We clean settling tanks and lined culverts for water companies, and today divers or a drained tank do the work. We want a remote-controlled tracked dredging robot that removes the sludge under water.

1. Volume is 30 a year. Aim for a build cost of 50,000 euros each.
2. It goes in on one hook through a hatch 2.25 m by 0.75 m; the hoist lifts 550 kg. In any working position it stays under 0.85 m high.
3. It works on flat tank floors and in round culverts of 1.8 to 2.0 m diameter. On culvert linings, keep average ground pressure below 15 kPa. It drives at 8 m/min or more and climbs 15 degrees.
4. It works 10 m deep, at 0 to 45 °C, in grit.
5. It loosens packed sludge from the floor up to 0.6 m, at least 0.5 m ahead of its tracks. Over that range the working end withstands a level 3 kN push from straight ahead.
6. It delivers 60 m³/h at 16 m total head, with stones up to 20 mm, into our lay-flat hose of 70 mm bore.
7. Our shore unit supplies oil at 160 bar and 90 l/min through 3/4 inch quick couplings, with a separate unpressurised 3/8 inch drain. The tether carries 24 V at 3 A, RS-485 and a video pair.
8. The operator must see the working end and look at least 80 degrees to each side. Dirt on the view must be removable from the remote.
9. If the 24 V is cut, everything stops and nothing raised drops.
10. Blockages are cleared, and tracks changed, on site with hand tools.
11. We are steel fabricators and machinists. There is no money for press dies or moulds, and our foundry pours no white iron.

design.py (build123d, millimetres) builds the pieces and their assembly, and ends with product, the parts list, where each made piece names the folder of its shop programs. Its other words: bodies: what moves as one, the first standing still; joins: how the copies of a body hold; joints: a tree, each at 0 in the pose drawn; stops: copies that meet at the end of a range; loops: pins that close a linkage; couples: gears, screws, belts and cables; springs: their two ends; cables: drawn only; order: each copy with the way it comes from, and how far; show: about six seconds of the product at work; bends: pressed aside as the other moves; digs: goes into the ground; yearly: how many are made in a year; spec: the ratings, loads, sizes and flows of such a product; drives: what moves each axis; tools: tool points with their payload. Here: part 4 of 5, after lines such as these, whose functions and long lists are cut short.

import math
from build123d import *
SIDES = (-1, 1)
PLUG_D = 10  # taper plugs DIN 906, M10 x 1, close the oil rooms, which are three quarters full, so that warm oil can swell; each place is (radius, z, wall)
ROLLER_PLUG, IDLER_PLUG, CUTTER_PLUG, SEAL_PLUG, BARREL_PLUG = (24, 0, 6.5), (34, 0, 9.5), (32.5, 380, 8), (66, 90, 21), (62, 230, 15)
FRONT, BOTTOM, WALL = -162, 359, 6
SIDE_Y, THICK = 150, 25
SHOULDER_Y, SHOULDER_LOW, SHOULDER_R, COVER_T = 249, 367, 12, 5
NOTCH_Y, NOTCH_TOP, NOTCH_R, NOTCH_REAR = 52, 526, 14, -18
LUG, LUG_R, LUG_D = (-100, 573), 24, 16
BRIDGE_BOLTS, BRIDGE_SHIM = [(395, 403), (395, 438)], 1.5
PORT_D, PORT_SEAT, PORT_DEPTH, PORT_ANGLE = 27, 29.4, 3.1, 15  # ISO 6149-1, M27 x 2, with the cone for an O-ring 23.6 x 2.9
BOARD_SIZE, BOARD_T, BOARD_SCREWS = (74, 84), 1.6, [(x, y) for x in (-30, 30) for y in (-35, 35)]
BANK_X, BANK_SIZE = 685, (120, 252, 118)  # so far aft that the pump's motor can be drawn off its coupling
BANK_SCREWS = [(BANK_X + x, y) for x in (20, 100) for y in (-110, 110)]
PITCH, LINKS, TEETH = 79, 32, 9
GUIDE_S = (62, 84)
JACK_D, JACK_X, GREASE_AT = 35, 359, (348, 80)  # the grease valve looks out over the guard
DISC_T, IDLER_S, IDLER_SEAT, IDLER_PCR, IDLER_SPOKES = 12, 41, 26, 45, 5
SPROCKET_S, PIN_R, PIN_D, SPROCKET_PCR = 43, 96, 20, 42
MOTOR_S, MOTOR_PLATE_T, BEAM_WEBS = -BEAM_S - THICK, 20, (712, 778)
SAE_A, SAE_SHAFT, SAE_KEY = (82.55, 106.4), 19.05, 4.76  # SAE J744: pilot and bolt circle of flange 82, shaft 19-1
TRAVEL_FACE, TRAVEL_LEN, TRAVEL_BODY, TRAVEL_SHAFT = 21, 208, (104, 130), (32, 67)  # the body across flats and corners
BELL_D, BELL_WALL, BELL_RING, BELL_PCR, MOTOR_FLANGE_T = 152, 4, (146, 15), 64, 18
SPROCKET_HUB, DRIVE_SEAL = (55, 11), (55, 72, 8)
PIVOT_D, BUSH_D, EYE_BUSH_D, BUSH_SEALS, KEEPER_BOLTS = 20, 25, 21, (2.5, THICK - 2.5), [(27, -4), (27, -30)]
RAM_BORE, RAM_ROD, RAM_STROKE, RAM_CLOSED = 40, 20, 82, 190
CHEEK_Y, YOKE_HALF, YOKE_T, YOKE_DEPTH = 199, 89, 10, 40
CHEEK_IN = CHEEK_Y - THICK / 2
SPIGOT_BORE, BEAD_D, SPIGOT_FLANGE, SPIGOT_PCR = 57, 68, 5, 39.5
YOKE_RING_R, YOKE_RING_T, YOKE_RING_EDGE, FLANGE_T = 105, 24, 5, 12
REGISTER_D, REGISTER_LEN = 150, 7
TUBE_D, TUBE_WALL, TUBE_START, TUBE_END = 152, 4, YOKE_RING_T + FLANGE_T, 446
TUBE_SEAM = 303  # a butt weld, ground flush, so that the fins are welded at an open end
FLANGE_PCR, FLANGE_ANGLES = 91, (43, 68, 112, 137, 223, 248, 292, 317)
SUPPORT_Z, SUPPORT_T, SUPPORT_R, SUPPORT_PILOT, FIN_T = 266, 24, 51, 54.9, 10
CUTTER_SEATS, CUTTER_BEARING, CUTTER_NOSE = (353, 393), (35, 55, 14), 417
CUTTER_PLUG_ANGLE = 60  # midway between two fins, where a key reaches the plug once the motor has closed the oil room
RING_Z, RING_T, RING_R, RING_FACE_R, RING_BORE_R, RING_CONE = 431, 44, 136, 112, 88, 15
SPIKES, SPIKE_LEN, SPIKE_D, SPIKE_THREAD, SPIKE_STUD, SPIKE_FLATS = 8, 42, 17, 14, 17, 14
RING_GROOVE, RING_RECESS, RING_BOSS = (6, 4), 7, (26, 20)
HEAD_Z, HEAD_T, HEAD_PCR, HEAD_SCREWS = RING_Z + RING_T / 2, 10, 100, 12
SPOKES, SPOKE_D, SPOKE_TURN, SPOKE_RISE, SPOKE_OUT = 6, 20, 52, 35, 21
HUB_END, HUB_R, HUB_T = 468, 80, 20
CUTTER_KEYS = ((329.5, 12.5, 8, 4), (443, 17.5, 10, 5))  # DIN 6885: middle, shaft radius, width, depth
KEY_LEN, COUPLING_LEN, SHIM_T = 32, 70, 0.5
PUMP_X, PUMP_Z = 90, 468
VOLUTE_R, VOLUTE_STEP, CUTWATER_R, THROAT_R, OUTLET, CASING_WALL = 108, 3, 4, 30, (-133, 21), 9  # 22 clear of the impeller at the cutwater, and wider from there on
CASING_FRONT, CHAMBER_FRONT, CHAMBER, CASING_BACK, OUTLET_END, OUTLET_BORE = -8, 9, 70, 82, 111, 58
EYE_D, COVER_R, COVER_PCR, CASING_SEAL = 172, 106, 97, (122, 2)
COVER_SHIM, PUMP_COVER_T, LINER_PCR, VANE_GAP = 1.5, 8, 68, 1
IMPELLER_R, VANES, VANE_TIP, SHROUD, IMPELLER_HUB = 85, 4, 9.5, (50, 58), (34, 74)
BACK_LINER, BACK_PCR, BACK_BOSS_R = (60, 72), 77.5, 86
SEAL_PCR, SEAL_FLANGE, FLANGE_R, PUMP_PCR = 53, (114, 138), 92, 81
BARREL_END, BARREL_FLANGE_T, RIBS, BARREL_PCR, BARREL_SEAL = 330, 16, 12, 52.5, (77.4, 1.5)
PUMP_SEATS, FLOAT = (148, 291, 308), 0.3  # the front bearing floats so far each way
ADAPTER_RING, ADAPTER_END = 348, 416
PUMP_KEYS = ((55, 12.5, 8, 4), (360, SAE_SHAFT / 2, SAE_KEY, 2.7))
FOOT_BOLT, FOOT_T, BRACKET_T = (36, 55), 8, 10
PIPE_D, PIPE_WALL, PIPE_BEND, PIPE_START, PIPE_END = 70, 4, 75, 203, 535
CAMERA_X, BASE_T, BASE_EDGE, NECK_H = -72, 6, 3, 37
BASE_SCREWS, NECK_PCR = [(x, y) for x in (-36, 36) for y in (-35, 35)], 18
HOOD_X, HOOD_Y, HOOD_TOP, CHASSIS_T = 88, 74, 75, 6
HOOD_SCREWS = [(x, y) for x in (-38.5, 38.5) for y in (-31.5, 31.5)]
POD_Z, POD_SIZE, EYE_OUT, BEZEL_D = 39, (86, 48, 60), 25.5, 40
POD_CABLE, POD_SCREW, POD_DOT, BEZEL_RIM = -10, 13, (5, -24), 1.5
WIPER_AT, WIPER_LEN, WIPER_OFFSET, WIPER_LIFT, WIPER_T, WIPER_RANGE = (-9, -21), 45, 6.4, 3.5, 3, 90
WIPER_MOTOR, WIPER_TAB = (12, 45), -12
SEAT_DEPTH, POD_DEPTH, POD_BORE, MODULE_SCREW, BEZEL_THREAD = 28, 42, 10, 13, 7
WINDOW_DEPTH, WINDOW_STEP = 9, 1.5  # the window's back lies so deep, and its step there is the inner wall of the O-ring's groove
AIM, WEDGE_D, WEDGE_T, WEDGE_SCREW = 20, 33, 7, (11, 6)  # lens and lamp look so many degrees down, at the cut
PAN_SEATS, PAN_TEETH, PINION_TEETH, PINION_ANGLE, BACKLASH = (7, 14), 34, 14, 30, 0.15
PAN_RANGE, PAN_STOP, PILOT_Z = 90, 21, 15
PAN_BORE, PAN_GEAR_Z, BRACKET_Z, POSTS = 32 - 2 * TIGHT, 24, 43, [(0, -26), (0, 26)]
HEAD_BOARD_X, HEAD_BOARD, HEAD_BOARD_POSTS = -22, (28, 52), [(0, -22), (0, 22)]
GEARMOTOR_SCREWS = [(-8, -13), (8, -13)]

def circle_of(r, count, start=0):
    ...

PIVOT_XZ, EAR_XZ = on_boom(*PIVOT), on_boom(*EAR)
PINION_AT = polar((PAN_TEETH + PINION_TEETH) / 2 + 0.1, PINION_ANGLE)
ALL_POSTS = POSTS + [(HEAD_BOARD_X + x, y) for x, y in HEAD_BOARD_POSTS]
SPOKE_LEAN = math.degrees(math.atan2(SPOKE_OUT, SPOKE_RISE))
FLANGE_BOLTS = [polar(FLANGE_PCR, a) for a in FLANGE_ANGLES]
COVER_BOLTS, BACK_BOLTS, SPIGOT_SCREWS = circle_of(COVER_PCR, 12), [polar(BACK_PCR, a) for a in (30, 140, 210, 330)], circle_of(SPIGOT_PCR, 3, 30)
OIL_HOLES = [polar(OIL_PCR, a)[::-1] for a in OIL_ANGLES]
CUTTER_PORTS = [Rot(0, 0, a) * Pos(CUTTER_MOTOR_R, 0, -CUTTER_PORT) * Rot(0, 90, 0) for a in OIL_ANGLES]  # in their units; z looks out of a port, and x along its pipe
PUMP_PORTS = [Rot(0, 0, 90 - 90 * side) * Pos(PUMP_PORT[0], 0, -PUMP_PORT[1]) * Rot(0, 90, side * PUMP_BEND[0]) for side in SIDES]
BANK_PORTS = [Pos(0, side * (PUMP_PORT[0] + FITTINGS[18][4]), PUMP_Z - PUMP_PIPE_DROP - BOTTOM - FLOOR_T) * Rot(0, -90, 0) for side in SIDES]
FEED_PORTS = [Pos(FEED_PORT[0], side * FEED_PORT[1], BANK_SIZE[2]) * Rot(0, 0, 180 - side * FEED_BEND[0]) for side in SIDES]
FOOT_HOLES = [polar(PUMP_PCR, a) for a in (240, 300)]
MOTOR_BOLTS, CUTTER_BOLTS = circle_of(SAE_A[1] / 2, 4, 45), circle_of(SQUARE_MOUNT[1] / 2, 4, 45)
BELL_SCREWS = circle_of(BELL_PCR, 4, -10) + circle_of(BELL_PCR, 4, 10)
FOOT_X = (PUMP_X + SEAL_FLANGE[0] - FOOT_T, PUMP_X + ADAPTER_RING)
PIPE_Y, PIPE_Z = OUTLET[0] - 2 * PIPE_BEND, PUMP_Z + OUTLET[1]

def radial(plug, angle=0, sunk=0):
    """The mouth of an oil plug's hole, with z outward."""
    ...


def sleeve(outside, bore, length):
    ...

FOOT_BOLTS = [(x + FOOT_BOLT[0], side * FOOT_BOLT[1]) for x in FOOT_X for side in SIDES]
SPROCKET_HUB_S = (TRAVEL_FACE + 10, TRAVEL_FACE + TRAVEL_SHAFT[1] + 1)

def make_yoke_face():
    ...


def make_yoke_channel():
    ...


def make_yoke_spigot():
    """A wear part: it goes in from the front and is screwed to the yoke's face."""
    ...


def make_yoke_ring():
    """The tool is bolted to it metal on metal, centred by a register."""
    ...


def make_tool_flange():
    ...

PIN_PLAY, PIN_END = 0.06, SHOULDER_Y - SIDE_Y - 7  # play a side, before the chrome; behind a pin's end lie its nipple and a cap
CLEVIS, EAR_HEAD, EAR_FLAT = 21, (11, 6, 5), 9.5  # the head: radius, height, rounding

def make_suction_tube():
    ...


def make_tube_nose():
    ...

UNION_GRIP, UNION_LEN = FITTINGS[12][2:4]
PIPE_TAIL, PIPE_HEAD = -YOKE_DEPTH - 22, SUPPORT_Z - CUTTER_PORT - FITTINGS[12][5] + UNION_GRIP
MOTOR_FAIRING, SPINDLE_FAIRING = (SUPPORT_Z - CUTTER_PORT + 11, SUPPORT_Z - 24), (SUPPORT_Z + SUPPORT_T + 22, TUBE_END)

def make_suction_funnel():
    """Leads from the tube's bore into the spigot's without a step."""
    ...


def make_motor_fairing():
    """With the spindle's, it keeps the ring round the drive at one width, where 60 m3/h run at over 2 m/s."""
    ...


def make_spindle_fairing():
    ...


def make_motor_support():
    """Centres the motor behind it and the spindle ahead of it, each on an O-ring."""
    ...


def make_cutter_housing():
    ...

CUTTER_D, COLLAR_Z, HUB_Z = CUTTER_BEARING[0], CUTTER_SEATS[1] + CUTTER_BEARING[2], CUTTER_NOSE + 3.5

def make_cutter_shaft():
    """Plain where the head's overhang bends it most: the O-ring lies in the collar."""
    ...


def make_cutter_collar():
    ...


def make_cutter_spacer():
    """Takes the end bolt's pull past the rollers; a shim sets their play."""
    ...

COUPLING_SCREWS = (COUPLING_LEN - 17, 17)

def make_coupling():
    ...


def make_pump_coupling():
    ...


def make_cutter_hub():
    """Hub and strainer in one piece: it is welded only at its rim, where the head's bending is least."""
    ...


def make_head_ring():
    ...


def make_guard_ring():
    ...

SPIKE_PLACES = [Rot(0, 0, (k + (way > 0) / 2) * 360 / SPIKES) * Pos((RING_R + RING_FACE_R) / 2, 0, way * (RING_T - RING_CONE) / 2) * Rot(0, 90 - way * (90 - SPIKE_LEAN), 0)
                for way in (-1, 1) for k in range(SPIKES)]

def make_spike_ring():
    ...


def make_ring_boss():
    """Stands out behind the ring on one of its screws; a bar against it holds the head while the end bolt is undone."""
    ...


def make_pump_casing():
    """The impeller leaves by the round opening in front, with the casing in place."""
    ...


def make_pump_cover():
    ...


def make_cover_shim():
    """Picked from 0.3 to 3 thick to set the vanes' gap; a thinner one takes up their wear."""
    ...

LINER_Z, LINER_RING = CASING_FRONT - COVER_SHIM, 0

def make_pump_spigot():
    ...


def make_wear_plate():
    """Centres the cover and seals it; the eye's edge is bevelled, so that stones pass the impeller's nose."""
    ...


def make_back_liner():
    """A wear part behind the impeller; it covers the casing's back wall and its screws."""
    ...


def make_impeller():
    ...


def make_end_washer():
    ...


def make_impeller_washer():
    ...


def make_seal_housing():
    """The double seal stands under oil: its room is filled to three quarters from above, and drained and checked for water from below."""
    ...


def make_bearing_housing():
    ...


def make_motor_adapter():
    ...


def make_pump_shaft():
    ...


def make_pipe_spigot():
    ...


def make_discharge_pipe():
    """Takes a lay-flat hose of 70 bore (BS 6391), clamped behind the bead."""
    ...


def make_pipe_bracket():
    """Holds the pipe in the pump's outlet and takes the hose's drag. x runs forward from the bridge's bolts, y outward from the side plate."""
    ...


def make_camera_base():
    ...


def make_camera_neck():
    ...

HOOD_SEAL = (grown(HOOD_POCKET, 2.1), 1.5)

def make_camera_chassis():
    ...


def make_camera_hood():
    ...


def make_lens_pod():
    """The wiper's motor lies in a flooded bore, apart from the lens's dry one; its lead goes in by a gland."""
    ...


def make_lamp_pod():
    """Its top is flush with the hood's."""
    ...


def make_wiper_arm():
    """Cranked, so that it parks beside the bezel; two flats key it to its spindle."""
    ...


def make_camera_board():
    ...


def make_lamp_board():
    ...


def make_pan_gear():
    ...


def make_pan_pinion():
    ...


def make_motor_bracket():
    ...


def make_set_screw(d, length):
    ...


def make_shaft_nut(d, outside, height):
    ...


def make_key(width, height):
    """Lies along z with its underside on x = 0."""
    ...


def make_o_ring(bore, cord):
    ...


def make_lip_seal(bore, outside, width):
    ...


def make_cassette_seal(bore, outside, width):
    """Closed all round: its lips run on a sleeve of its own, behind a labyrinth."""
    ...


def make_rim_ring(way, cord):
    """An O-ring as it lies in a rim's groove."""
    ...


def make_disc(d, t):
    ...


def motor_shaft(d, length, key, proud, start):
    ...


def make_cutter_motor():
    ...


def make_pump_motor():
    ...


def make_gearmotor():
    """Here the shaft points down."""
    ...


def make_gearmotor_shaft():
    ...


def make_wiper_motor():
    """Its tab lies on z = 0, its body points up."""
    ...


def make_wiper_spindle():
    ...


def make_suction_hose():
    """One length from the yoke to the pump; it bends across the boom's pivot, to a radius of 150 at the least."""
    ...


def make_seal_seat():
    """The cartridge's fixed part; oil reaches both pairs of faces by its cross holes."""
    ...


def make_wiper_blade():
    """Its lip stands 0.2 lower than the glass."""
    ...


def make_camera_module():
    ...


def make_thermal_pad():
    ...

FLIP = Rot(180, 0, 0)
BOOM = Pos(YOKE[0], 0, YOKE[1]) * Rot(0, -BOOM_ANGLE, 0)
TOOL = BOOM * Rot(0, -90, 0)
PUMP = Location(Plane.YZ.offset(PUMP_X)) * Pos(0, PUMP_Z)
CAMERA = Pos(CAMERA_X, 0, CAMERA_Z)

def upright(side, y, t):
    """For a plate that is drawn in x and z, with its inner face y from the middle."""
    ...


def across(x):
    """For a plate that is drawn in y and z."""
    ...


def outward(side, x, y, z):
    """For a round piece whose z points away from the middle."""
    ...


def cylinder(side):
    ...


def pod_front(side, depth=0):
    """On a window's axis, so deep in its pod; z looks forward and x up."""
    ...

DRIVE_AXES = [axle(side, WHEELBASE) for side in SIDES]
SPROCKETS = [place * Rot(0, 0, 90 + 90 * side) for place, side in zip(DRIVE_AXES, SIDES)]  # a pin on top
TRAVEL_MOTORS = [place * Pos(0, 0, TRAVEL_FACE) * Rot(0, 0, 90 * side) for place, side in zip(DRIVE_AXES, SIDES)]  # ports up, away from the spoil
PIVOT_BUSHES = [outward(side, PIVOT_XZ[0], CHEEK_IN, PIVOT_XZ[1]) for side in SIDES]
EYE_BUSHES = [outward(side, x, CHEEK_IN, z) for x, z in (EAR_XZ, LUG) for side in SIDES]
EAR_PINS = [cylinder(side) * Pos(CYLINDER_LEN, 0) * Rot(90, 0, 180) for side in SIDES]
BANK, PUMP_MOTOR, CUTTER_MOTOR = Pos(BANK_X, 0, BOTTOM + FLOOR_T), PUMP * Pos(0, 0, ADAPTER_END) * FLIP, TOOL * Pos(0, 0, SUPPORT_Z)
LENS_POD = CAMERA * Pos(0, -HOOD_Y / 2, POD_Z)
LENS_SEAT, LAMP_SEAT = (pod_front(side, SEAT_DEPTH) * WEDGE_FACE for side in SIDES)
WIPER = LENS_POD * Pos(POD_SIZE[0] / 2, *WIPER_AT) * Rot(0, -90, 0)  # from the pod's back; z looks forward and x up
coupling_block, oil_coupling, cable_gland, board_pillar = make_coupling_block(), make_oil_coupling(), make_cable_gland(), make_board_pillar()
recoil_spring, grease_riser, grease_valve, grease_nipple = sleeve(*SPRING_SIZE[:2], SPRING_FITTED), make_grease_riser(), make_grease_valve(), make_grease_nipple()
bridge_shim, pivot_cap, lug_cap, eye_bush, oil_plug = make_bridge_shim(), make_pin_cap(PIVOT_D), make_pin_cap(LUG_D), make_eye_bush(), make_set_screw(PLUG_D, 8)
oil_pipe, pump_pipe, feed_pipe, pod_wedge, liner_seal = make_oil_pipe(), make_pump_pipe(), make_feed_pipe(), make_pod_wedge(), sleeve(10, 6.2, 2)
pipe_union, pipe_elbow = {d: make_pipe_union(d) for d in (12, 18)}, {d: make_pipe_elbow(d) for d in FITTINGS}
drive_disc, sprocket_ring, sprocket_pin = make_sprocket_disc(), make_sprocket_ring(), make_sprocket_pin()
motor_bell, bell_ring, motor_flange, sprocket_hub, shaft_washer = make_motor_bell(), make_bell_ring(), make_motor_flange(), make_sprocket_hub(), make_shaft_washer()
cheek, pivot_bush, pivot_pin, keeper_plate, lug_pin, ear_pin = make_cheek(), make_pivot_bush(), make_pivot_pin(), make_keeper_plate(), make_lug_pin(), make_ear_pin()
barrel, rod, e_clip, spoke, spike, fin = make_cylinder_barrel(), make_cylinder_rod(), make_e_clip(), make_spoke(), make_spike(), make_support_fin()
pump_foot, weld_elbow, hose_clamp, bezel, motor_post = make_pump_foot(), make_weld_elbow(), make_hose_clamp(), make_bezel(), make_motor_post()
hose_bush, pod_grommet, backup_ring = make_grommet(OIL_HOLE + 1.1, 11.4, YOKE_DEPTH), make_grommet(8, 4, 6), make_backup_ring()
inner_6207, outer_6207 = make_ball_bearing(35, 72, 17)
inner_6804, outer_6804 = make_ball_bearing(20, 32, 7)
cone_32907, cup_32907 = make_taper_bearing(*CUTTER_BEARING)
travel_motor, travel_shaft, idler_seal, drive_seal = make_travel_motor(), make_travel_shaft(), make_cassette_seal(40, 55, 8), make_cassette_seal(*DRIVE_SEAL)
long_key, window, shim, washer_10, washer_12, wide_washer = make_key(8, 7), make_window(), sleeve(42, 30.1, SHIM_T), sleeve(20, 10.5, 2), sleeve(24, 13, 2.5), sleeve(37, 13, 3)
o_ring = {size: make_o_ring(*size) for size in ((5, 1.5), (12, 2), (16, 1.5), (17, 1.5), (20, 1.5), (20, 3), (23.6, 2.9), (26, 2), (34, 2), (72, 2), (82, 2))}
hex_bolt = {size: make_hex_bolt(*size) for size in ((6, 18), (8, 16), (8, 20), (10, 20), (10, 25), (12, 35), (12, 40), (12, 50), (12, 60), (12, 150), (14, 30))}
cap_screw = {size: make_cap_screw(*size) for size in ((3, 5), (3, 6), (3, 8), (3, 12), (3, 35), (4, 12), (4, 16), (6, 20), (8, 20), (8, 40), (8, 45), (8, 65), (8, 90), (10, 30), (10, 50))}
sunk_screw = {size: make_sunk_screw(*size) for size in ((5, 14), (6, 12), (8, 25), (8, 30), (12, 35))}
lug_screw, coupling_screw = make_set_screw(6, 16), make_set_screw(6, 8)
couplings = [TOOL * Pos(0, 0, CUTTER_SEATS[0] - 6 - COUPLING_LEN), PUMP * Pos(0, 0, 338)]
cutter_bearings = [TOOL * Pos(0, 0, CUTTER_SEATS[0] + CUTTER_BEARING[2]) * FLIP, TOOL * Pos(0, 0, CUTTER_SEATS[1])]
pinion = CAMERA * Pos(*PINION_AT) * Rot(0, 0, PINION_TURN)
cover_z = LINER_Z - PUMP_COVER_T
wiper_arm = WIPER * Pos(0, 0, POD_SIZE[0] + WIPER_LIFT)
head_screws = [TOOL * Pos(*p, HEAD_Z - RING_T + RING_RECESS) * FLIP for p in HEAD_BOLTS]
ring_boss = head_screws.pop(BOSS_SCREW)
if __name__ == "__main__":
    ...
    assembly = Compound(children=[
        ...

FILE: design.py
        *[place * Pos(0, 0, MOTOR_S) * motor_bell for place in DRIVE_AXES],  # Motor bell
        *[place * Pos(0, 0, -BELL_RING[1]) * bell_ring for place in TRAVEL_MOTORS],  # Bell ring
        *[place * motor_flange for place in TRAVEL_MOTORS],  # Motor flange
        *[place * Pos(*p, MOTOR_FLANGE_T) * sunk_screw[8, 30] for place in TRAVEL_MOTORS for p in BELL_SCREWS],  # Bell screw
        *[place * Pos(0, 0, MOTOR_FLANGE_T - DRIVE_SEAL[2]) * drive_seal for place in TRAVEL_MOTORS],  # Drive seal
        *[place * sprocket_hub for place in DRIVE_AXES],  # Sprocket hub
        *[place * Pos(0, 0, SPROCKET_HUB_S[1]) * shaft_washer for place in DRIVE_AXES],  # Shaft washer
        *[place * Pos(0, 0, SPROCKET_HUB_S[1] + 5) * hex_bolt[8, 20] for place in DRIVE_AXES],  # Shaft bolt
        *[place * Pos(0, 0, SPROCKET_S) * drive_disc for place in SPROCKETS],  # Sprocket disc
        *[place * Pos(0, 0, -SPROCKET_S - DISC_T) * sprocket_ring for place in SPROCKETS],  # Sprocket ring
        *[place * Pos(*p, -GUIDE_S[1]) * sprocket_pin for place in SPROCKETS for p in circle_of(PIN_R, TEETH, 90)],  # Sprocket pin
        *[place * Pos(*p, SPROCKET_S + DISC_T + SPROCKET_HUB[1]) * washer_10 for place in DRIVE_AXES for p in circle_of(SPROCKET_PCR, 6)],  # Sprocket washer
        *[place * Pos(*p, SPROCKET_S + DISC_T + SPROCKET_HUB[1] + 2) * hex_bolt[10, 25] for place in DRIVE_AXES for p in circle_of(SPROCKET_PCR, 6)],  # Sprocket bolt
        *[place * travel_motor for place in TRAVEL_MOTORS],  # Travel motor
        *[place * Pos(0, 0, TRAVEL_FACE) * travel_shaft for place in DRIVE_AXES],  # Travel motor shaft
        *[place * Pos(0, 0, 0.75) * o_ring[82, 2] for place in TRAVEL_MOTORS],  # Travel motor O-ring
        *[place * Pos(*p, MOTOR_FLANGE_T) * sunk_screw[12, 35] for place in TRAVEL_MOTORS for p in MOTOR_BOLTS],  # Travel motor bolt

        *[BOOM * upright(side, CHEEK_IN, THICK) * cheek for side in SIDES],  # Cheek
        BOOM * across(0) * make_yoke_face(),  # Yoke face-1
        BOOM * Rot(90, 0, 0) * make_yoke_channel(),  # Yoke channel-1
        BOOM * across(0) * make_yoke_spigot(),  # Yoke spigot-1
        *[BOOM * across(-SPIGOT_FLANGE) * Pos(*p) * FLIP * sunk_screw[5, 14] for p in SPIGOT_SCREWS],  # Spigot screw
        TOOL * make_yoke_ring(),  # Yoke ring-1
        *[place * pivot_bush for place in PIVOT_BUSHES],  # Pivot bush
        *[place * Pos(0, 0, z) * o_ring[20, 1.5] for place in PIVOT_BUSHES for z in BUSH_SEALS],  # Pivot O-ring
        *[place * eye_bush for place in EYE_BUSHES],  # Eye bush

        *[place * Pos(0, 0, z) * o_ring[16, 1.5] for place in EYE_BUSHES for z in BUSH_SEALS],  # Eye O-ring
        *[outward(side, PIVOT_XZ[0], SIDE_Y, PIVOT_XZ[1]) * pivot_pin for side in SIDES],  # Pivot pin
        *[upright(side, SIDE_Y - WALL, WALL) * Pos(*PIVOT_XZ) * keeper_plate for side in SIDES],  # Keeper plate
        *[outward(side, PIVOT_XZ[0] + x, SIDE_Y - WALL, PIVOT_XZ[1] + z) * FLIP * hex_bolt[8, 20] for side in SIDES for x, z in KEEPER_BOLTS],  # Keeper bolt
        *[cylinder(side) * barrel for side in SIDES],  # Cylinder barrel
        *[cylinder(side) * rod for side in SIDES],  # Cylinder rod
        *[outward(side, LUG[0], SIDE_Y, LUG[1]) * lug_pin for side in SIDES],  # Lug pin
        *[outward(side, x, SIDE_Y + PIN_END, z) * grease_nipple for side in SIDES for x, z in (PIVOT_XZ, LUG)],  # Pin nipple
        *[outward(side, PIVOT_XZ[0], SHOULDER_Y, PIVOT_XZ[1]) * pivot_cap for side in SIDES],  # Pivot cap
        *[outward(side, LUG[0], SHOULDER_Y, LUG[1]) * lug_cap for side in SIDES],  # Lug cap
        *[Pos(LUG[0] + 22.5, side * (SIDE_Y + 22), LUG[1]) * Rot(0, 90, 0) * lug_screw for side in SIDES],  # Lug screw
        *[place * ear_pin for place in EAR_PINS],  # Ear pin
        *[place * Pos(0, 0, -CLEVIS - 5) * FLIP * grease_nipple for place in EAR_PINS],  # Ear nipple
        *[Pos(EAR_XZ[0], side * CHEEK_Y + CLEVIS + 1.62, EAR_XZ[1]) * Rot(90, 0, 0) * Rot(0, 0, -90) * e_clip for side in SIDES],  # Ear clip
        *[BOOM * across(YOKE_DEPTH) * Pos(*p) * hose_bush for p in OIL_HOLES],  # Hose bush
        make_suction_hose(),  # Suction hose-1
        PUMP * Pos(0, 0, -43) * hose_clamp,  # Hose clamp-1
        BOOM * across(66) * hose_clamp,  # Hose clamp-2

        TOOL * Pos(0, 0, YOKE_RING_T - 0.75) * make_o_ring(REGISTER_D, 2),  # Flange O-ring-1
        TOOL * Pos(0, 0, YOKE_RING_T) * make_tool_flange(),  # Tool flange-1
        *[TOOL * Pos(*p, TUBE_START) * Rot(0, 0, a + 30) * hex_bolt[14, 30] for p, a in zip(FLANGE_BOLTS, FLANGE_ANGLES)],  # Flange bolt
        TOOL * Pos(0, 0, TUBE_START) * make_suction_tube(),  # Suction tube-1
        TOOL * Pos(0, 0, TUBE_SEAM) * make_tube_nose(),  # Tube nose-1
        CUTTER_MOTOR * make_motor_support(),  # Motor support-1
        *[TOOL * Rot(0, 0, 120 * k) * Pos(0, FIN_T / 2, SUPPORT_Z + SUPPORT_T / 2) * Rot(90, 0, 0) * fin for k in range(3)],  # Support fin
        TOOL * Pos(0, 0, SUPPORT_Z + 0.75) * make_o_ring(44, 2),  # Cutter motor O-ring-1
        TOOL * Pos(0, 0, SUPPORT_Z + SUPPORT_T + 4) * make_o_ring(51, 2),  # Spindle O-ring-1
        CUTTER_MOTOR * make_cutter_motor(),  # Cutter motor-1
        CUTTER_MOTOR * motor_shaft(25, 44, 8, 3, 9),  # Cutter motor shaft-1
        TOOL * Pos(0, 0, MOTOR_FAIRING[0]) * make_motor_fairing(),  # Motor fairing-1
        TOOL * Pos(0, 0, SPINDLE_FAIRING[0]) * make_spindle_fairing(),  # Spindle fairing-1
        TOOL * make_suction_funnel(),  # Suction funnel-1
        *[CUTTER_MOTOR * port * pipe_elbow[12] for port in CUTTER_PORTS],  # Motor elbow
        *[TOOL * Pos(w, y, PIPE_TAIL) * oil_pipe for y, w in OIL_HOLES],  # Oil pipe
        *[TOOL * Pos(w, y, PIPE_TAIL + UNION_GRIP - UNION_LEN) * pipe_union[12] for y, w in OIL_HOLES],  # Hose union
        TOOL * make_cutter_housing(),  # Cutter housing-1
        TOOL * radial(CUTTER_PLUG, CUTTER_PLUG_ANGLE, 0.5) * oil_plug,  # Cutter plug-1
        *[TOOL * Pos(*p, SUPPORT_Z + SUPPORT_T + 12) * cap_screw[10, 50] for p in CUTTER_BOLTS],  # Cutter motor screw
        TOOL * make_cutter_shaft(),  # Cutter shaft-1
        *[place * cone_32907 for place in cutter_bearings],  # Cutter bearing cone
        *[place * cup_32907 for place in cutter_bearings],  # Cutter bearing cup
        TOOL * Pos(0, 0, CUTTER_SEATS[0] + CUTTER_BEARING[2]) * make_cutter_spacer(),  # Cutter spacer-1
        TOOL * Pos(0, 0, CUTTER_SEATS[1] - SHIM_T) * sleeve(45, CUTTER_D + 0.1, SHIM_T),  # Cutter shim-1
        TOOL * Pos(0, 0, HUB_Z - 1.05) * make_o_ring(CUTTER_D, 1.5),  # Cutter O-ring-1
        TOOL * Pos(0, 0, COLLAR_Z) * make_cutter_collar(),  # Cutter collar-1
        TOOL * Pos(0, 0, CUTTER_NOSE - 8) * make_cassette_seal(42, 55, 8),  # Cutter seal-1
        couplings[0] * make_coupling(),  # Coupling-1
        couplings[1] * make_pump_coupling(),  # Pump coupling-1
        *[place * Pos(0, -r - 8, z) * Rot(90, 0, 0) * coupling_screw for place, r, z in zip(couplings, (12.48, SAE_SHAFT / 2 - 0.015), COUPLING_SCREWS)],  # Coupling screw
        *[place * Pos(r - depth, 0, z) * long_key for place, (z, r, _, depth) in ((TOOL, CUTTER_KEYS[0]), (PUMP, PUMP_KEYS[0]))],  # Long key
        TOOL * Pos(CUTTER_KEYS[1][1] - CUTTER_KEYS[1][3], 0, CUTTER_KEYS[1][0]) * make_key(10, 8),  # Hub key-1
        TOOL * make_cutter_hub(),  # Cutter hub-1
        TOOL * Pos(0, 0, HUB_END) * make_end_washer(),  # End washer-1
        TOOL * Pos(0, 0, HUB_END + WALL) * hex_bolt[10, 25],  # End bolt-1
        TOOL * Pos(0, 0, HEAD_Z) * make_head_ring(),  # Head ring-1
        *[TOOL * Rot(0, 0, SPOKE_TURN + 360 * k / SPOKES) * Pos(HEAD_PCR + SPOKE_OUT / 2, 0, HEAD_Z + HEAD_T + SPOKE_RISE / 2) * Rot(0, SPOKE_LEAN, 0) * spoke for k in range(SPOKES)],  # Spoke
        TOOL * Pos(0, 0, HEAD_Z + HEAD_T + SPOKE_RISE) * make_guard_ring(),  # Guard ring-1
        TOOL * Pos(0, 0, RING_Z) * make_spike_ring(),  # Spike ring-1
        *[place * cap_screw[8, 45] for place in head_screws],  # Head screw
        ring_boss * make_ring_boss(),  # Ring boss-1
        ring_boss * Pos(0, 0, RING_BOSS[1]) * cap_screw[8, 65],  # Boss screw-1
        *[TOOL * Pos(0, 0, RING_Z) * place * spike for place in SPIKE_PLACES],  # Spike

        PUMP * make_bearing_housing(),  # Bearing housing-1
        PUMP * make_pump_shaft(),  # Pump shaft-1
        PUMP * Pos(0, 0, PUMP_SEATS[0]) * inner_6207,  # Pump bearing inner-1
        PUMP * Pos(0, 0, PUMP_SEATS[0]) * outer_6207,  # Pump bearing outer-1
        *[PUMP * Pos(0, 0, z) * inner_6207 for z in PUMP_SEATS[1:]],  # Thrust bearing inner
        *[PUMP * Pos(0, 0, z) * outer_6207 for z in PUMP_SEATS[1:]],  # Thrust bearing outer
        PUMP * Pos(0, 0, PUMP_SEATS[2] + 17) * make_shaft_nut(35, 52, 8),  # Pump nut-1
        PUMP * Pos(PUMP_KEYS[1][1] - PUMP_KEYS[1][3], 0, PUMP_KEYS[1][0]) * make_key(SAE_KEY, SAE_KEY),  # Square key-1
        *[PUMP * Pos(0, 0, z) * o_ring[72, 2] for z in (SEAL_FLANGE[1] + 0.75, BARREL_END - 0.75)],  # Housing O-ring
        PUMP * Pos(0, 0, ADAPTER_END - 0.75) * make_o_ring(82, 2),  # Pump motor O-ring-1
        PUMP * make_motor_adapter(),  # Motor adapter-1
        *[PUMP * Pos(*p, ADAPTER_END - 10) * cap_screw[8, 90] for p in circle_of(BARREL_PCR, 4, 45)],  # Adapter screw
        PUMP_MOTOR * make_pump_motor(),  # Pump motor-1
        PUMP_MOTOR * motor_shaft(SAE_SHAFT - 0.03, 32, SAE_KEY, 2.05, 8),  # Pump motor shaft-1
        *[PUMP * Pos(*p, ADAPTER_END + 14) * cap_screw[10, 30] for p in circle_of(SAE_A[1] / 2, 2)],  # Pump motor screw
        PUMP * make_seal_housing(),  # Seal housing-1
        *[PUMP * radial(plug, angle, 1) * oil_plug for plug in (BARREL_PLUG, SEAL_PLUG) for angle in (90, -90)],  # Pump plug
        PUMP * Pos(0, 0, 76) * make_seal_seat(),  # Mechanical seal seat-1
        PUMP * Pos(0, 0, IMPELLER_HUB[1]) * sleeve(44, 29.91, 45),  # Mechanical seal rotor-1
        *[PUMP * Pos(*p, SEAL_FLANGE[0]) * FLIP * cap_screw[8, 40] for p in circle_of(PUMP_PCR, 6)[:4]],  # Seal housing screw
        *[PUMP * Pos(0, 0, x - PUMP_X) * pump_foot for x in FOOT_X],  # Pump foot
        *[PUMP * Pos(*p, SEAL_FLANGE[0] - FOOT_T) * FLIP * cap_screw[8, 45] for p in FOOT_HOLES],  # Front foot screw
        *[PUMP * Pos(*p, ADAPTER_RING + FOOT_T) * cap_screw[8, 20] for p in FOOT_HOLES],  # Rear foot screw
        *[Pos(x, y, BOTTOM) * FLIP * hex_bolt[8, 16] for x, y in FOOT_BOLTS],  # Foot bolt
        PUMP * Pos(0, 0, CASING_BACK - 0.75) * make_o_ring(*CASING_SEAL),  # Casing O-ring-1
        PUMP * make_pump_casing(),  # Pump casing-1
        *[PUMP * Pos(*p, BACK_LINER[1]) * FLIP * sunk_screw[8, 25] for p in circle_of(SEAL_PCR, 4, 45)],  # Casing screw
        PUMP * Pos(0, 0, BACK_LINER[0]) * make_back_liner(),  # Back liner-1
        *[PUMP * Pos(*p, CASING_BACK) * liner_seal for p in BACK_BOLTS],  # Liner washer
        *[PUMP * Pos(*p, CASING_BACK + 2) * hex_bolt[6, 18] for p in BACK_BOLTS],  # Liner bolt
        PUMP * make_impeller(),  # Impeller-1
        PUMP * Pos(0, 0, IMPELLER_HUB[0] - WALL) * make_impeller_washer(),  # Impeller washer-1
        PUMP * Pos(0, 0, IMPELLER_HUB[0] - WALL) * FLIP * hex_bolt[10, 25],  # End bolt-2
        PUMP * Pos(0, 0, LINER_Z) * make_cover_shim(),  # Cover shim-1
        PUMP * Pos(0, 0, cover_z) * make_pump_cover(),  # Pump cover-1
        PUMP * Pos(0, 0, LINER_Z) * FLIP * make_pump_spigot(),  # Pump spigot-1
        PUMP * make_wear_plate(),  # Wear plate-1
        PUMP * Pos(0, 0, LINER_RING) * make_o_ring(167, 3),  # Cover O-ring-1
        *[PUMP * Pos(*p, cover_z) * FLIP * hex_bolt[8, 16] for p in circle_of(LINER_PCR, 3, 90)],  # Wear plate bolt
        *[PUMP * Pos(*p, cover_z) * FLIP * cap_screw[6, 20] for p in COVER_BOLTS],  # Cover bolt
        PUMP * Pos(*OUTLET, OUTLET_END - 19) * make_pipe_spigot(),  # Pipe spigot-1
        PUMP * Pos(*OUTLET, OUTLET_END - 13.4) * make_o_ring(65, 2.5),  # Pipe O-ring-1
        Pos(PIPE_START, OUTLET[0] - PIPE_BEND, PIPE_Z) * weld_elbow,  # Weld elbow-1
        Pos(PIPE_START + 2 * PIPE_BEND, OUTLET[0] - PIPE_BEND, PIPE_Z) * Rot(0, 0, 180) * weld_elbow,  # Weld elbow-2
        Pos(0, PIPE_Y, PIPE_Z) * across(PIPE_START + 2 * PIPE_BEND) * make_discharge_pipe(),  # Discharge pipe-1
        Pos(BRIDGE_BOLTS[0][0], -SIDE_Y - THICK, 0) * Rot(0, 0, 180) * make_pipe_bracket(),  # Pipe bracket-1

        Pos(CAMERA_X, 0, NOTCH_TOP) * make_camera_base(),  # Camera base-1
        *[Pos(CAMERA_X + x, y, NOTCH_TOP + BASE_T) * sunk_screw[6, 12] for x, y in BASE_SCREWS],  # Base bolt
        Pos(CAMERA_X, 0, NOTCH_TOP + BASE_T) * make_camera_neck(),  # Camera neck-1
        *[Pos(CAMERA_X, 0, NOTCH_TOP) * Pos(*p) * FLIP * sunk_screw[5, 14] for p in circle_of(NECK_PCR, 3)],  # Neck screw
        Pos(CAMERA_X, 0, NOTCH_TOP) * sleeve(15.1, 4.4, BASE_T + 22),  # Cable seal-1
        Pos(CAMERA_X + PAN_STOP, 0, NOTCH_TOP + BASE_T + NECK_H - 7.5) * make_disc(4, 12),  # Stop pin-1
        CAMERA * make_camera_chassis(),  # Camera chassis-1
        CAMERA * Pos(0, 0, PAN_SEATS[0] - 6) * make_lip_seal(24, 32, 6),  # Pan seal-1
        *[CAMERA * Pos(0, 0, z) * inner_6804 for z in PAN_SEATS],  # Pan bearing inner
        *[CAMERA * Pos(0, 0, z) * outer_6804 for z in PAN_SEATS],  # Pan bearing outer
        CAMERA * Pos(0, 0, PAN_GEAR_Z) * Rot(0, 0, PINION_ANGLE + 180) * make_pan_gear(),  # Pan gear-1
        CAMERA * Rot(0, 0, PINION_ANGLE + 180) * Pos(15, 0, PAN_GEAR_Z + 4) * Rot(0, 90, 0) * make_set_screw(3, 8),  # Gear screw-1
        pinion * Pos(0, 0, BRACKET_Z - 12.5) * make_pan_pinion(),  # Pan pinion-1
        pinion * Pos(5, 0, BRACKET_Z - 3.5) * Rot(0, 90, 0) * make_set_screw(3, 3),  # Pinion screw-1
        *[CAMERA * Pos(*p, PILOT_Z) * motor_post for p in ALL_POSTS],  # Motor post
        CAMERA * Pos(0, 0, BRACKET_Z) * make_motor_bracket(),  # Motor bracket-1
        CAMERA * Pos(HEAD_BOARD_X, 0, BRACKET_Z) * make_camera_board(),  # Camera board-1
        *[CAMERA * Pos(*p, BRACKET_Z + (2 if p in POSTS else BOARD_T)) * cap_screw[3, 35] for p in ALL_POSTS],  # Post screw
        CAMERA * Pos(*PINION_AT, BRACKET_Z + 2) * make_gearmotor(),  # Pan motor-1
        pinion * Pos(0, 0, BRACKET_Z + 2) * make_gearmotor_shaft(),  # Pan motor shaft-1
        *[CAMERA * Pos(*PINION_AT, BRACKET_Z) * Pos(*p) * FLIP * cap_screw[3, 6] for p in GEARMOTOR_SCREWS],  # Pan motor screw
        CAMERA * Pos(0, 0, CHASSIS_T + 0.56) * make_rim_ring(*HOOD_SEAL),  # Hood O-ring-1
        CAMERA * make_camera_hood(),  # Camera hood-1
        *[CAMERA * Pos(*p) * FLIP * cap_screw[4, 16] for p in HOOD_SCREWS],  # Hood screw
        LENS_POD * make_lens_pod(),  # Lens pod-1
        CAMERA * Pos(0, HOOD_Y / 2, POD_Z) * make_lamp_pod(),  # Lamp pod-1
        *[CAMERA * outward(side, POD_CABLE, HOOD_Y / 2 + 0.75, POD_Z) * o_ring[12, 2] for side in SIDES],  # Pod O-ring
        *[CAMERA * outward(side, POD_CABLE, HOOD_Y / 2 + 0.55, POD_Z + z) * o_ring[5, 1.5] for side in SIDES for z in (-POD_SCREW, POD_SCREW)],  # Screw O-ring
        *[CAMERA * outward(side, POD_CABLE, HOOD_Y / 2 - 6, POD_Z + z) * FLIP * cap_screw[4, 16] for side in SIDES for z in (-POD_SCREW, POD_SCREW)],  # Pod screw
        *[CAMERA * outward(side, POD_CABLE, HOOD_Y / 2 - 6, POD_Z) * FLIP * pod_grommet for side in SIDES],  # Pod grommet
        *[pod_front(side, SEAT_DEPTH) * pod_wedge for side in SIDES],  # Pod wedge
        *[pod_front(side, SEAT_DEPTH - WEDGE_SCREW[1]) * Pos(WEDGE_SCREW[0], 0) * cap_screw[3, 12] for side in SIDES],  # Wedge screw
        LENS_SEAT * make_camera_module(),  # Camera module-1
        *[LENS_SEAT * Pos(*p, 2) * cap_screw[3, 8] for p in circle_of(MODULE_SCREW, 2)],  # Module screw
        LAMP_SEAT * make_thermal_pad(),  # Thermal pad-1
        LAMP_SEAT * Pos(0, 0, 0.5) * make_lamp_board(),  # Lamp board-1
        *[LAMP_SEAT * Pos(*p, 0.5 + BOARD_T) * cap_screw[3, 8] for p in circle_of(MODULE_SCREW, 2)],  # Lamp screw
        *[pod_front(side, WINDOW_DEPTH - WINDOW_STEP / 2) * o_ring[34, 2] for side in SIDES],  # Window O-ring
        *[pod_front(side, WINDOW_DEPTH) * window for side in SIDES],  # Window
        *[pod_front(side) * bezel for side in SIDES],  # Bezel
        LENS_POD * Pos(POD_SIZE[0] / 2, -EYE_OUT) * Rot(0, 90, 0) * cable_gland,  # Cable gland-3
        WIPER * make_wiper_motor(),  # Wiper motor-1
        WIPER * make_wiper_spindle(),  # Wiper spindle-1
        WIPER * Pos(0, WIPER_TAB, -2) * FLIP * cap_screw[3, 8],  # Wiper motor screw-1
        wiper_arm * make_wiper_arm(),  # Wiper arm-1
        wiper_arm * make_wiper_blade(),  # Wiper blade-1
        wiper_arm * Pos(0, 0, WIPER_T) * sleeve(7, 3.2, 0.5),  # Wiper washer-1
        wiper_arm * Pos(0, 0, WIPER_T + 0.5) * cap_screw[3, 6],  # Wiper screw-1
        CAMERA * Pos(-POD_SIZE[0] / 2, HOOD_Y / 2 + POD_DOT[0], POD_Z + POD_DOT[1]) * Rot(0, -90, 0) * cap_screw[3, 6],  # Blanking screw-1
    ])


# ================================================================ The product
def copies(name, count, lot=0):
    """The names of so many copies; lot 1 is the next so many, as on the right side."""
    return [f"{name}-{lot * count + k + 1}" for k in range(count)]


def some(lot, **counts):
    return [copy for name, count in counts.items() for copy in copies(name.replace("_", " "), count, lot)]


BLUE, BLACK, GREY, BRIGHT, LIGHT_GREY = "#1f3c7d paint", "#141414 paint", "#58524f paint", "stainless steel", "#8b8887 paint"
S235, S355, STAINLESS, ALUMINIUM = "mild steel S235", "structural steel S355", "stainless steel 316", "aluminium 6061-T6"

MADE = {
    (S355, BLUE): ["Side plate", "Left pivot block", "Right pivot block", "Lug web", "Lug boss", "Cross member", "Foot pad", "Tether anchor", "Deck cleat", "Clamp post", "Eye boss", "Bridge", "Cheek", "Yoke ring",
                   "Motor support", "Support fin", "Cutter hub", "Head ring", "Spoke", "Guard ring"],
    (S235, BLUE): ["Floor plate", "Bulkhead", "Notch wall", "Step wall", "Tower wall", "Tower back", "Slot cover", "Shoulder cover", "Left shoulder wall", "Right shoulder wall", "Deck plate", "Front arch",
                   "Rear arch", "Yoke face", "Yoke channel", "Tool flange", "Suction tube", "Tube nose", "Keeper plate", "Pump foot"],
    (S235, GREY): ["Track guard", "Guard panel", "Guard boss"],
    (S355, "#33322f paint"): ["Track beam", "Beam web", "Beam spacer", "Jack plate", "Motor spacer", "Motor plate", "Motor skid", "Motor bell", "Bell ring", "Track slide",
                              "Fork leg", "Fork crown", "Fork ledge"],
    (S355, "#45443f paint"): ["Idler hub", "Idler disc", "Sprocket disc", "Sprocket ring", "Sprocket pin", "Motor flange", "Roller"],
    (S235, BLACK): ["Pump cover"],
    ("wear steel 450 HB", BLACK): ["Pump spigot", "Yoke spigot"],
    (S355, BLACK): ["Seal housing", "Cutter housing", "Ring boss"],
    ("steel C45", BLACK): ["Spike ring"],
    ("steel C45", "zinc steel"): ["Roller axle", "Idler axle", "Pump coupling", "Cutter spacer"],
    ("alloy steel 42CrMo4", "zinc steel"): ["Sprocket hub", "Cutter shaft", "Coupling", "Spike"],
    ("alloy steel 42CrMo4", "chrome"): ["Pivot pin", "Lug pin", "Ear pin"],
    (STAINLESS, BRIGHT): ["Roller collar", "Idler collar", "Pump pipe", "Feed pipe", "Pump shaft", "Pipe spigot", "Discharge pipe", "Camera base", "Camera neck", "Wiper arm",
                          "Cutter collar", "Oil pipe", "Bridge shim", "Cover shim", "Impeller washer", "Axle block", "Jack barrel", "Jack plunger", "Shaft washer"],
    (STAINLESS, BLUE): ["Pipe bracket", "End washer"],
    ("wear steel 450 HB", "steel"): ["Wear plate", "Back liner"],
    ("alloy steel 42CrMo4", BLACK): ["Pump casing", "Impeller"],
    ("cast iron", BLUE): ["Bearing housing"],
    ("phosphor bronze", "bronze"): ["Pivot bush", "Eye bush"],
    ("HDPE", "black plastic"): ["Suction funnel", "Motor fairing", "Spindle fairing"],
    ("brass C360", "brass"): ["Pan gear", "Pan pinion"],
    (ALUMINIUM, BLUE): ["Coupling block", "Motor adapter"],
    (ALUMINIUM, LIGHT_GREY): ["Junction box", "Box lid", "Camera chassis", "Camera hood", "Lens pod", "Lamp pod"],
    (ALUMINIUM, "aluminium"): ["Bezel", "Pod wedge", "Motor bracket", "Motor post"],
    ("FR4", "green"): ["Control board", "Camera board"],
    ("FR4", "white"): ["Lamp board"],
}
SCREWS = {  # A4-70; all go in with medium-strength thread lock
    "ISO10642 M6x12": ["Base bolt"], "ISO4017 M6x18": ["Liner bolt"], "ISO4017 M6x40": ["Clamp bolt"], "ISO4017 M8x16": ["Foot bolt", "Wear plate bolt"], "ISO4017 M8x20": ["Bank bolt", "Keeper bolt", "Shaft bolt"], "ISO4762 M6x20": ["Cover bolt"],
    "ISO4017 M10x20": ["Roller bolt"], "ISO4017 M12x35": ["Idler bolt"], "ISO4017 M12x40": ["Bridge bolt"], "ISO4017 M14x30": ["Flange bolt"],
    "ISO4017 M12x50": ["Bracket bolt"], "ISO4017 M12x150": ["Tie bolt", "Guard bolt"], "ISO4017 M12x60": ["Spring bolt"], "ISO10642 M8x30": ["Bell screw"], "ISO10642 M12x35": ["Travel motor bolt"],
    "ISO4762 M3x5": ["Board screw"], "ISO4762 M3x6": ["Pan motor screw", "Blanking screw", "Wiper screw"], "ISO4762 M3x8": ["Lamp screw", "Module screw", "Wiper motor screw"], "ISO4762 M3x12": ["Wedge screw"], "ISO4762 M3x35": ["Post screw"],
    "ISO4762 M4x12": ["Box screw"], "ISO4762 M4x16": ["Pod screw", "Lid screw", "Hood screw"], "ISO4762 M8x20": ["Deck screw", "Block screw", "Rear foot screw"],
    "ISO4762 M10x50": ["Cutter motor screw"], "ISO4762 M8x40": ["Seal housing screw"], "ISO4762 M8x45": ["Front foot screw", "Head screw"], "ISO4762 M8x65": ["Boss screw"], "ISO4762 M8x90": ["Adapter screw"],
    "ISO4017 M10x25": ["End bolt", "Sprocket bolt"], "ISO4762 M10x30": ["Pump motor screw"], "ISO10642 M5x14": ["Neck screw", "Spigot screw"], "ISO10642 M8x25": ["Idler screw", "Casing screw"],
    "ISO4026 M6x16": ["Lug screw"], "ISO4026 M6x8": ["Coupling screw"], "ISO4026 M3x8": ["Gear screw"], "ISO4026 M3x3": ["Pinion screw"],
    "ISO4035 M16x1.5": ["Drain nut"], "ISO7089 M3": ["Wiper washer"], "ISO7089 M10": ["Sprocket washer"], "ISO7089 M12": ["Bridge washer"], "ISO2338 4x12": ["Stop pin"], "DIN6799 12": ["Ear clip"],
}


def thread(d, pitch, at, z0, z1, male=False):
    return {"male": male, "d": d, "pitch": pitch, "from": [*at, z0], "to": [*at, z1]}


def port_threads(ports, d, pitch, depth):
    return [{"male": False, "d": d, "pitch": pitch, "from": list(port.position), "to": list((port * Pos(0, 0, -depth)).position)} for port in ports]


def unit(name, finish, material="steel", grams=None, threads=None):
    return {"bought": name, "finish": finish, "material": material, **({"grams": grams} if grams else {}), **({"threads": threads} if threads else {})}


def seal(name):
    return unit(name, "black rubber", "rubber NBR")


TRAVEL = "orbital hydraulic motor 315 cm3, square flange, shaft 32 in tapered roller bearings for 20 kN, 500 N m at 12 MPa, high-pressure shaft seal"
CUTTER = "orbital hydraulic motor 125 cm3, 200 N m at 12 MPa, high-pressure shaft seal"
GEAR_MOTOR = "hydraulic gear motor 25 cm3, SAE A, 55 N m at 16 MPa, 2200 rpm, with drain port"
RAM = f"hydraulic cylinder to order, bore {RAM_BORE}, rod {RAM_ROD}, stroke {RAM_STROKE}, {RAM_CLOSED} closed, 160 bar, both ports in the cap, with mud shroud"
PAN, CARTRIDGE = "worm gear motor 24 V 5 W, 1 N m, with Hall encoder", "double mechanical seal cartridge 30 x 62, silicon carbide"
WIPER_DRIVE, PORT_THREAD = "potted submersible wiper gear motor 12 mm, 24 V 1 W, 0.1 N m, with driver and Hall encoder", [thread(PORT_D, 2, (0, 0), -4.5, -16, True)]
BOUGHT = {
    "Track belt": unit("rubber track belt 200 x 79 x 32, steel corded", "#3a3936 rubber", "rubber NR", 21000),
    "Travel motor": unit(TRAVEL, BLACK, "cast iron", 11700, [thread(12, 1.75, p, 0, -21) for p in MOTOR_BOLTS]),
    "Travel motor shaft": unit(TRAVEL, "steel", threads=[thread(8, 1.25, (0, 0), TRAVEL_SHAFT[1], TRAVEL_SHAFT[1] - 18)]),
    "Recoil spring": unit("die spring ISO 10243, extra heavy, 63 x 38, free length 127, 565 N/mm, epoxy coated", BLACK, "spring steel", 1260),
    "Backup ring": {**unit("scarf-cut back-up ring 20 x 25 x 1.4", "white plastic", "PTFE"), "flexible": True},
    "Grease riser": unit("angled grease extension M10 x 1, 600 bar", BLACK, STAINLESS, None,
                         [thread(PLUG_D, 1, (0, 0), 3, -4.8, True), {"male": False, "d": PLUG_D, "pitch": 1, "from": [13, 0, GREASE_AT[1] - JACK_D / 2], "to": [2, 0, GREASE_AT[1] - JACK_D / 2]}]),
    "Grease valve": unit("track adjuster's grease valve M10 x 1", BRIGHT, STAINLESS, None, [thread(PLUG_D, 1, (0, 0), 0, -9, True)]), "Idler washer": unit("large washer 13 x 37 x 3, ISO 7093", BRIGHT, STAINLESS),
    "Cutter motor": unit(CUTTER, BLACK, "cast iron", 5400, [thread(10, 1.5, p, 0, -17) for p in CUTTER_BOLTS] + port_threads(CUTTER_PORTS, 18, 1.5, 15)),
    "Cutter motor shaft": unit(CUTTER, "steel"),
    "Pump motor": unit(GEAR_MOTOR, BLACK, "cast iron", 5500, port_threads(PUMP_PORTS, 22, 1.5, 15)), "Pump motor shaft": unit(GEAR_MOTOR, "steel"),
    "Cylinder barrel": unit(RAM, BLACK, grams=1150), "Cylinder rod": unit(RAM, BLACK, grams=970),
    "Pan motor": unit(PAN, "zinc steel", grams=70, threads=[thread(3, 0.5, p, 0, 6) for p in GEARMOTOR_SCREWS]), "Pan motor shaft": unit(PAN, "steel"),
    "Wiper motor": unit(WIPER_DRIVE, BRIGHT, STAINLESS, 28), "Wiper spindle": unit(WIPER_DRIVE, BRIGHT, STAINLESS, 12, [thread(3, 0.5, (0, 0), POD_SIZE[0] + WIPER_LIFT + WIPER_T - 0.2, POD_SIZE[0] - 2)]),
    "Wiper blade": unit("wiper rubber 3 x 2.2, cut to length", "black rubber", "rubber EPDM"),
    "Valve bank": unit("submersible proportional valve bank, five sections with holding and relief valves, 24 V 30 W, RS-485", BLACK, "aluminium", 11000,
                       [thread(8, 1.25, (x - BANK_X, y), 0, 16) for x, y in BANK_SCREWS] + port_threads(BANK_PORTS, 22, 1.5, 15) + port_threads(FEED_PORTS, PORT_D, 2, 20)),
    "Oil coupling": unit("hydraulic quick coupling 3/4, stud M27 x 2 to ISO 6149", "chrome", STAINLESS, 1100, PORT_THREAD),
    "Oil elbow": unit("adjustable cutting-ring elbow 20 S, stud M27 x 2 to ISO 6149", BRIGHT, STAINLESS, None, PORT_THREAD),
    "Drain coupling": unit("hydraulic quick coupling 3/8, bulkhead stud M16 x 1.5", "chrome", STAINLESS, None, [thread(16, 1.5, (0, 0), 0, -28, True)]),
    "Motor elbow": unit("cutting-ring elbow 12 L, taper stud M18 x 1.5", BRIGHT, STAINLESS, None, [thread(18, 1.5, (0, 0), 0, -12, True)]),
    **{name: unit(f"cutting-ring {kind} 18 L, taper stud M22 x 1.5", BRIGHT, STAINLESS, None, [thread(22, 1.5, (0, 0), 0, -12, True)]) for name, kind in (("Pump elbow", "elbow"), ("Bank union", "union"))},
    "Hose union": unit("straight cutting-ring union 12 L, for a hose's swivel nut", BRIGHT, STAINLESS),
    **{f"{name} plug": unit("taper plug DIN 906 M10 x 1", BRIGHT, STAINLESS, None, [thread(PLUG_D, 1, (0, 0), 0, -8, True)]) for name in ("Roller", "Idler", "Cutter", "Pump")},
    **{f"{name} cap": unit(f"flush push-in cap {d}", "#1f3c7d plastic", "HDPE") for name, d in (("Pivot", PIVOT_D), ("Lug", LUG_D))},
    **{f"{name} nipple": unit("funnel grease nipple DIN 3405 M6", BRIGHT, STAINLESS, None, [thread(6, 1, (0, 0), 0, -5.5, True)]) for name in ("Pin", "Ear")},
    "Lifting eye": unit("lifting eye bolt M16, grade 8, 1.6 t", BLUE, threads=[thread(16, 2, (0, 0), 0, -24, True)]),
    "Suction hose": {**unit("steel-spiral polyurethane suction hose 65 x 74, least bend radius 130", "#a9afb0 rubber", "TPU", 700), "flexible": True},
    "Twin clamp": unit("twin clamp body DIN 3015-3, group 1, for two lines of 12", "black plastic", "PP"), "Clamp cover": unit("cover plate DIN 3015-3, group 1", BRIGHT, STAINLESS),
    "Hose clamp": unit("worm-drive hose clamp 60 to 80", BRIGHT, STAINLESS), "Weld elbow": unit("weld elbow 90 degrees, 70 x 4, radius 75", BRIGHT, STAINLESS),
    **{f"{name} bearing {ring}": {"bought": f"BEARING {size}"} for name, size in (("Roller", 6204), ("Pan", 6804)) for ring in ("inner", "outer")},
    **{f"{name} bearing {ring}": unit(size, "steel", "bearing steel 100Cr6") for name, size in (("Pump", "ball bearing 6207-2RS"), ("Thrust", "angular contact ball bearing 7207")) for ring in ("inner", "outer")},
    **{f"{name} bearing {ring}": unit(f"tapered roller bearing {size}", "steel", "bearing steel 100Cr6") for name, size in (("Idler", 32006), ("Cutter", 32907)) for ring in ("cone", "cup")},
    **{f"{name} seal": seal(f"cassette shaft seal {size}, lips both ways, 2 bar") for name, size in (("Roller", "28 x 47 x 7"), ("Idler", "40 x 55 x 8"), ("Drive", "55 x 72 x 8"), ("Cutter", "42 x 55 x 8"))},
    "Pan seal": seal("pressure shaft seal 24 x 32 x 6, 10 bar"),  # its lip faces the water, its back rests on the bearing
    "Box O-ring": seal("O-ring 114 x 2"), "Hood O-ring": seal("O-ring 83 x 1.5"), "Cable seal": seal("cable sealing bush 5 x 14 x 28"),
    "Hose bush": seal("slit sealing bush 12 x 26 x 40"), "Pod grommet": seal("grommet 4 x 8 x 6"),
    "Mechanical seal seat": unit(CARTRIDGE, BRIGHT, STAINLESS, 400), "Mechanical seal rotor": unit(CARTRIDGE, BRIGHT, STAINLESS, 250),
    "Pump nut": unit("self-locking shaft nut KM7, M35 x 1.5", "steel", threads=[thread(35, 1.5, (0, 0), 0, 8)]),
    "Idler shim": unit("shim ring DIN 988 30 x 42 x 0.5", "steel"), "Cutter shim": unit("shim ring DIN 988 35 x 45 x 0.5", "steel"),  # picked for 0.05 of end play
    "Square key": unit("square key 3/16 inch x 32", "steel"), "Long key": unit("parallel key DIN 6885 8 x 7 x 32", "steel"), "Hub key": unit("parallel key DIN 6885 10 x 8 x 32", "steel"),
    **{f"{name} O-ring": {"bought": f"ORING {size}"} for name, size in (
        ("Pivot", "20x1.5"), ("Eye", "16x1.5"), ("Roller", "17x1.5"), ("Idler", "26x2"), ("Travel motor", "82x2"), ("Plunger", "20x3"), ("Cutter motor", "44x2"), ("Spindle", "51x2"), ("Cutter", "35x1.5"), ("Housing", "72x2"), ("Pump motor", "82x2"),
        ("Pipe", "65x2.5"), ("Pod", "12x2"), ("Screw", "5x1.5"), ("Window", "34x2"), ("Port", "23.6x2.9"), ("Flange", "150x2"), ("Casing", "122x2"), ("Cover", "167x3"))},
    "Cable gland": {"bought": "GLAND M12"}, "Liner washer": unit("sealing washer 6 x 10 x 2", "copper", "copper"),
    "Tether socket": unit("wet-mate bulkhead socket, 6 poles, 24 V 10 A, M12 x 1.5", "black rubber", STAINLESS, 45, [thread(12, 1.5, (0, 0), 0, -8, True)]),
    "Board pillar": unit("hexagon pillar M3 x 5, male and female", "brass", "brass C360", threads=[thread(3, 0.5, (0, 0), 0, -6, True), thread(3, 0.5, (0, 0), 5, 0.5)]),
    "Camera module": unit("board camera with a lens of 120 x 90 degrees, 24 V 2 W, video on a twisted pair, with wiper output", "#c9c9c9 plastic", "ABS", 25),
    "Window": unit("toughened glass window 38.6 x 10.5, stepped on both faces", "clear", "glass"), "Thermal pad": unit("thermal pad 0.5", "grey rubber", "silicone"),
}
PLANNED = {
    "Bezel": [thread(BEZEL_D, 1, (0, 0), -1.2, -5, True)],
    **{name: [{"male": False, "d": BEZEL_D, "pitch": 1, "from": [-POD_SIZE[0] / 2, side * EYE_OUT, 0], "to": [BEZEL_THREAD - POD_SIZE[0] / 2, side * EYE_OUT, 0]}] for name, side in zip(("Lens pod", "Lamp pod"), SIDES)},
    "Spike": [thread(SPIKE_THREAD, 1.5, (0, 0), -7, -SPIKE_STUD, True)],
    "Spike ring": port_threads(SPIKE_PLACES, SPIKE_THREAD, 1.5, SPIKE_STUD + 2.5),
}
pieces = {name: {"folder": name.lower().replace(" ", "_"), "material": material, "finish": finish} for (material, finish), names in MADE.items() for name in names}
pieces |= {name: {"bought": size, "finish": BRIGHT, "material": STAINLESS} for size, names in SCREWS.items() for name in names} | BOUGHT
for name, threads in PLANNED.items():
    pieces[name]["threads"] = threads


def joined(how, *pairs):
    """Each pair is two copies, or one copy and a list."""
    return [[a, b, how] for a, others in pairs for b in ([others] if isinstance(others, str) else others)]


def put(names, way=None, travel=60):
    return {"put": names if isinstance(names, list) else [names], **({"from": [round(v, 5) for v in way], "travel": travel} if way else {})}


def each(names, ways, travel=60):
    return [put(name, way, travel) for name, way in zip(names, ways)]


def group(name, *steps):
    return {"group": name, "steps": list(steps)}


def at(place, *point):
    return (place * Pos(*point)).position


def way_of(place, *v):
    return (place * Pos(*v)).position - place.position


AFT, RIGHT, ABOVE = Vector(1, 0, 0), Vector(0, 1, 0), Vector(0, 0, 1)
AHEAD = way_of(TOOL, 0, 0, 1)
bodies, joints, couples, loops, drives, springs = {"frame": []}, [], [], [], [], []
joins = joined("weld", ("Floor plate-1", [*copies("Side plate", 2), *copies("Cross member", 2), "Tether anchor-1"]), ("Bridge-1", "Eye boss-1"), ("Deck plate-1", ["Front arch-1", "Rear arch-1"]),  # MIG fillets
               ("Yoke face-1", [*copies("Cheek", 2), "Yoke channel-1", "Yoke ring-1"]), ("Yoke channel-1", copies("Cheek", 2)),
               ("Suction tube-1", ["Tool flange-1", "Tube nose-1", *copies("Support fin", 3)]), ("Motor support-1", copies("Support fin", 3)),
               ("Head ring-1", ["Cutter hub-1", *copies("Spoke", SPOKES)]), ("Guard ring-1", copies("Spoke", SPOKES)),
               ("Side plate-2", "Clamp post-1"), ("Pump cover-1", "Pump spigot-1"), ("Weld elbow-1", ["Pipe spigot-1", "Weld elbow-2"]), ("Discharge pipe-1", ["Weld elbow-2", "Pipe bracket-1"]))
joins += joined("press", ("Cutter housing-1", [*copies("Cutter bearing cup", 2), "Cutter seal-1"]), ("Cutter shaft-1", [*copies("Cutter bearing cone", 2), "Long key-1", "Hub key-1"]),
                ("Pump shaft-1", ["Pump bearing inner-1", *copies("Thrust bearing inner", 2), "Mechanical seal rotor-1", "Square key-1", "Long key-2"]),
                ("Seal housing-1", "Mechanical seal seat-1"),  # seat and rotor grip by their rubber sleeves
                ("Camera chassis-1", [*copies("Pan bearing outer", 2), "Pan seal-1"]), ("Camera neck-1", [*copies("Pan bearing inner", 2), "Cable seal-1", "Stop pin-1"]), ("Yoke channel-1", copies("Hose bush", 2)),
                ("Camera hood-1", copies("Pod grommet", 2)), ("Tool flange-1", "Suction funnel-1"), ("Cutter motor-1", "Motor fairing-1"), ("Cutter housing-1", "Spindle fairing-1"))
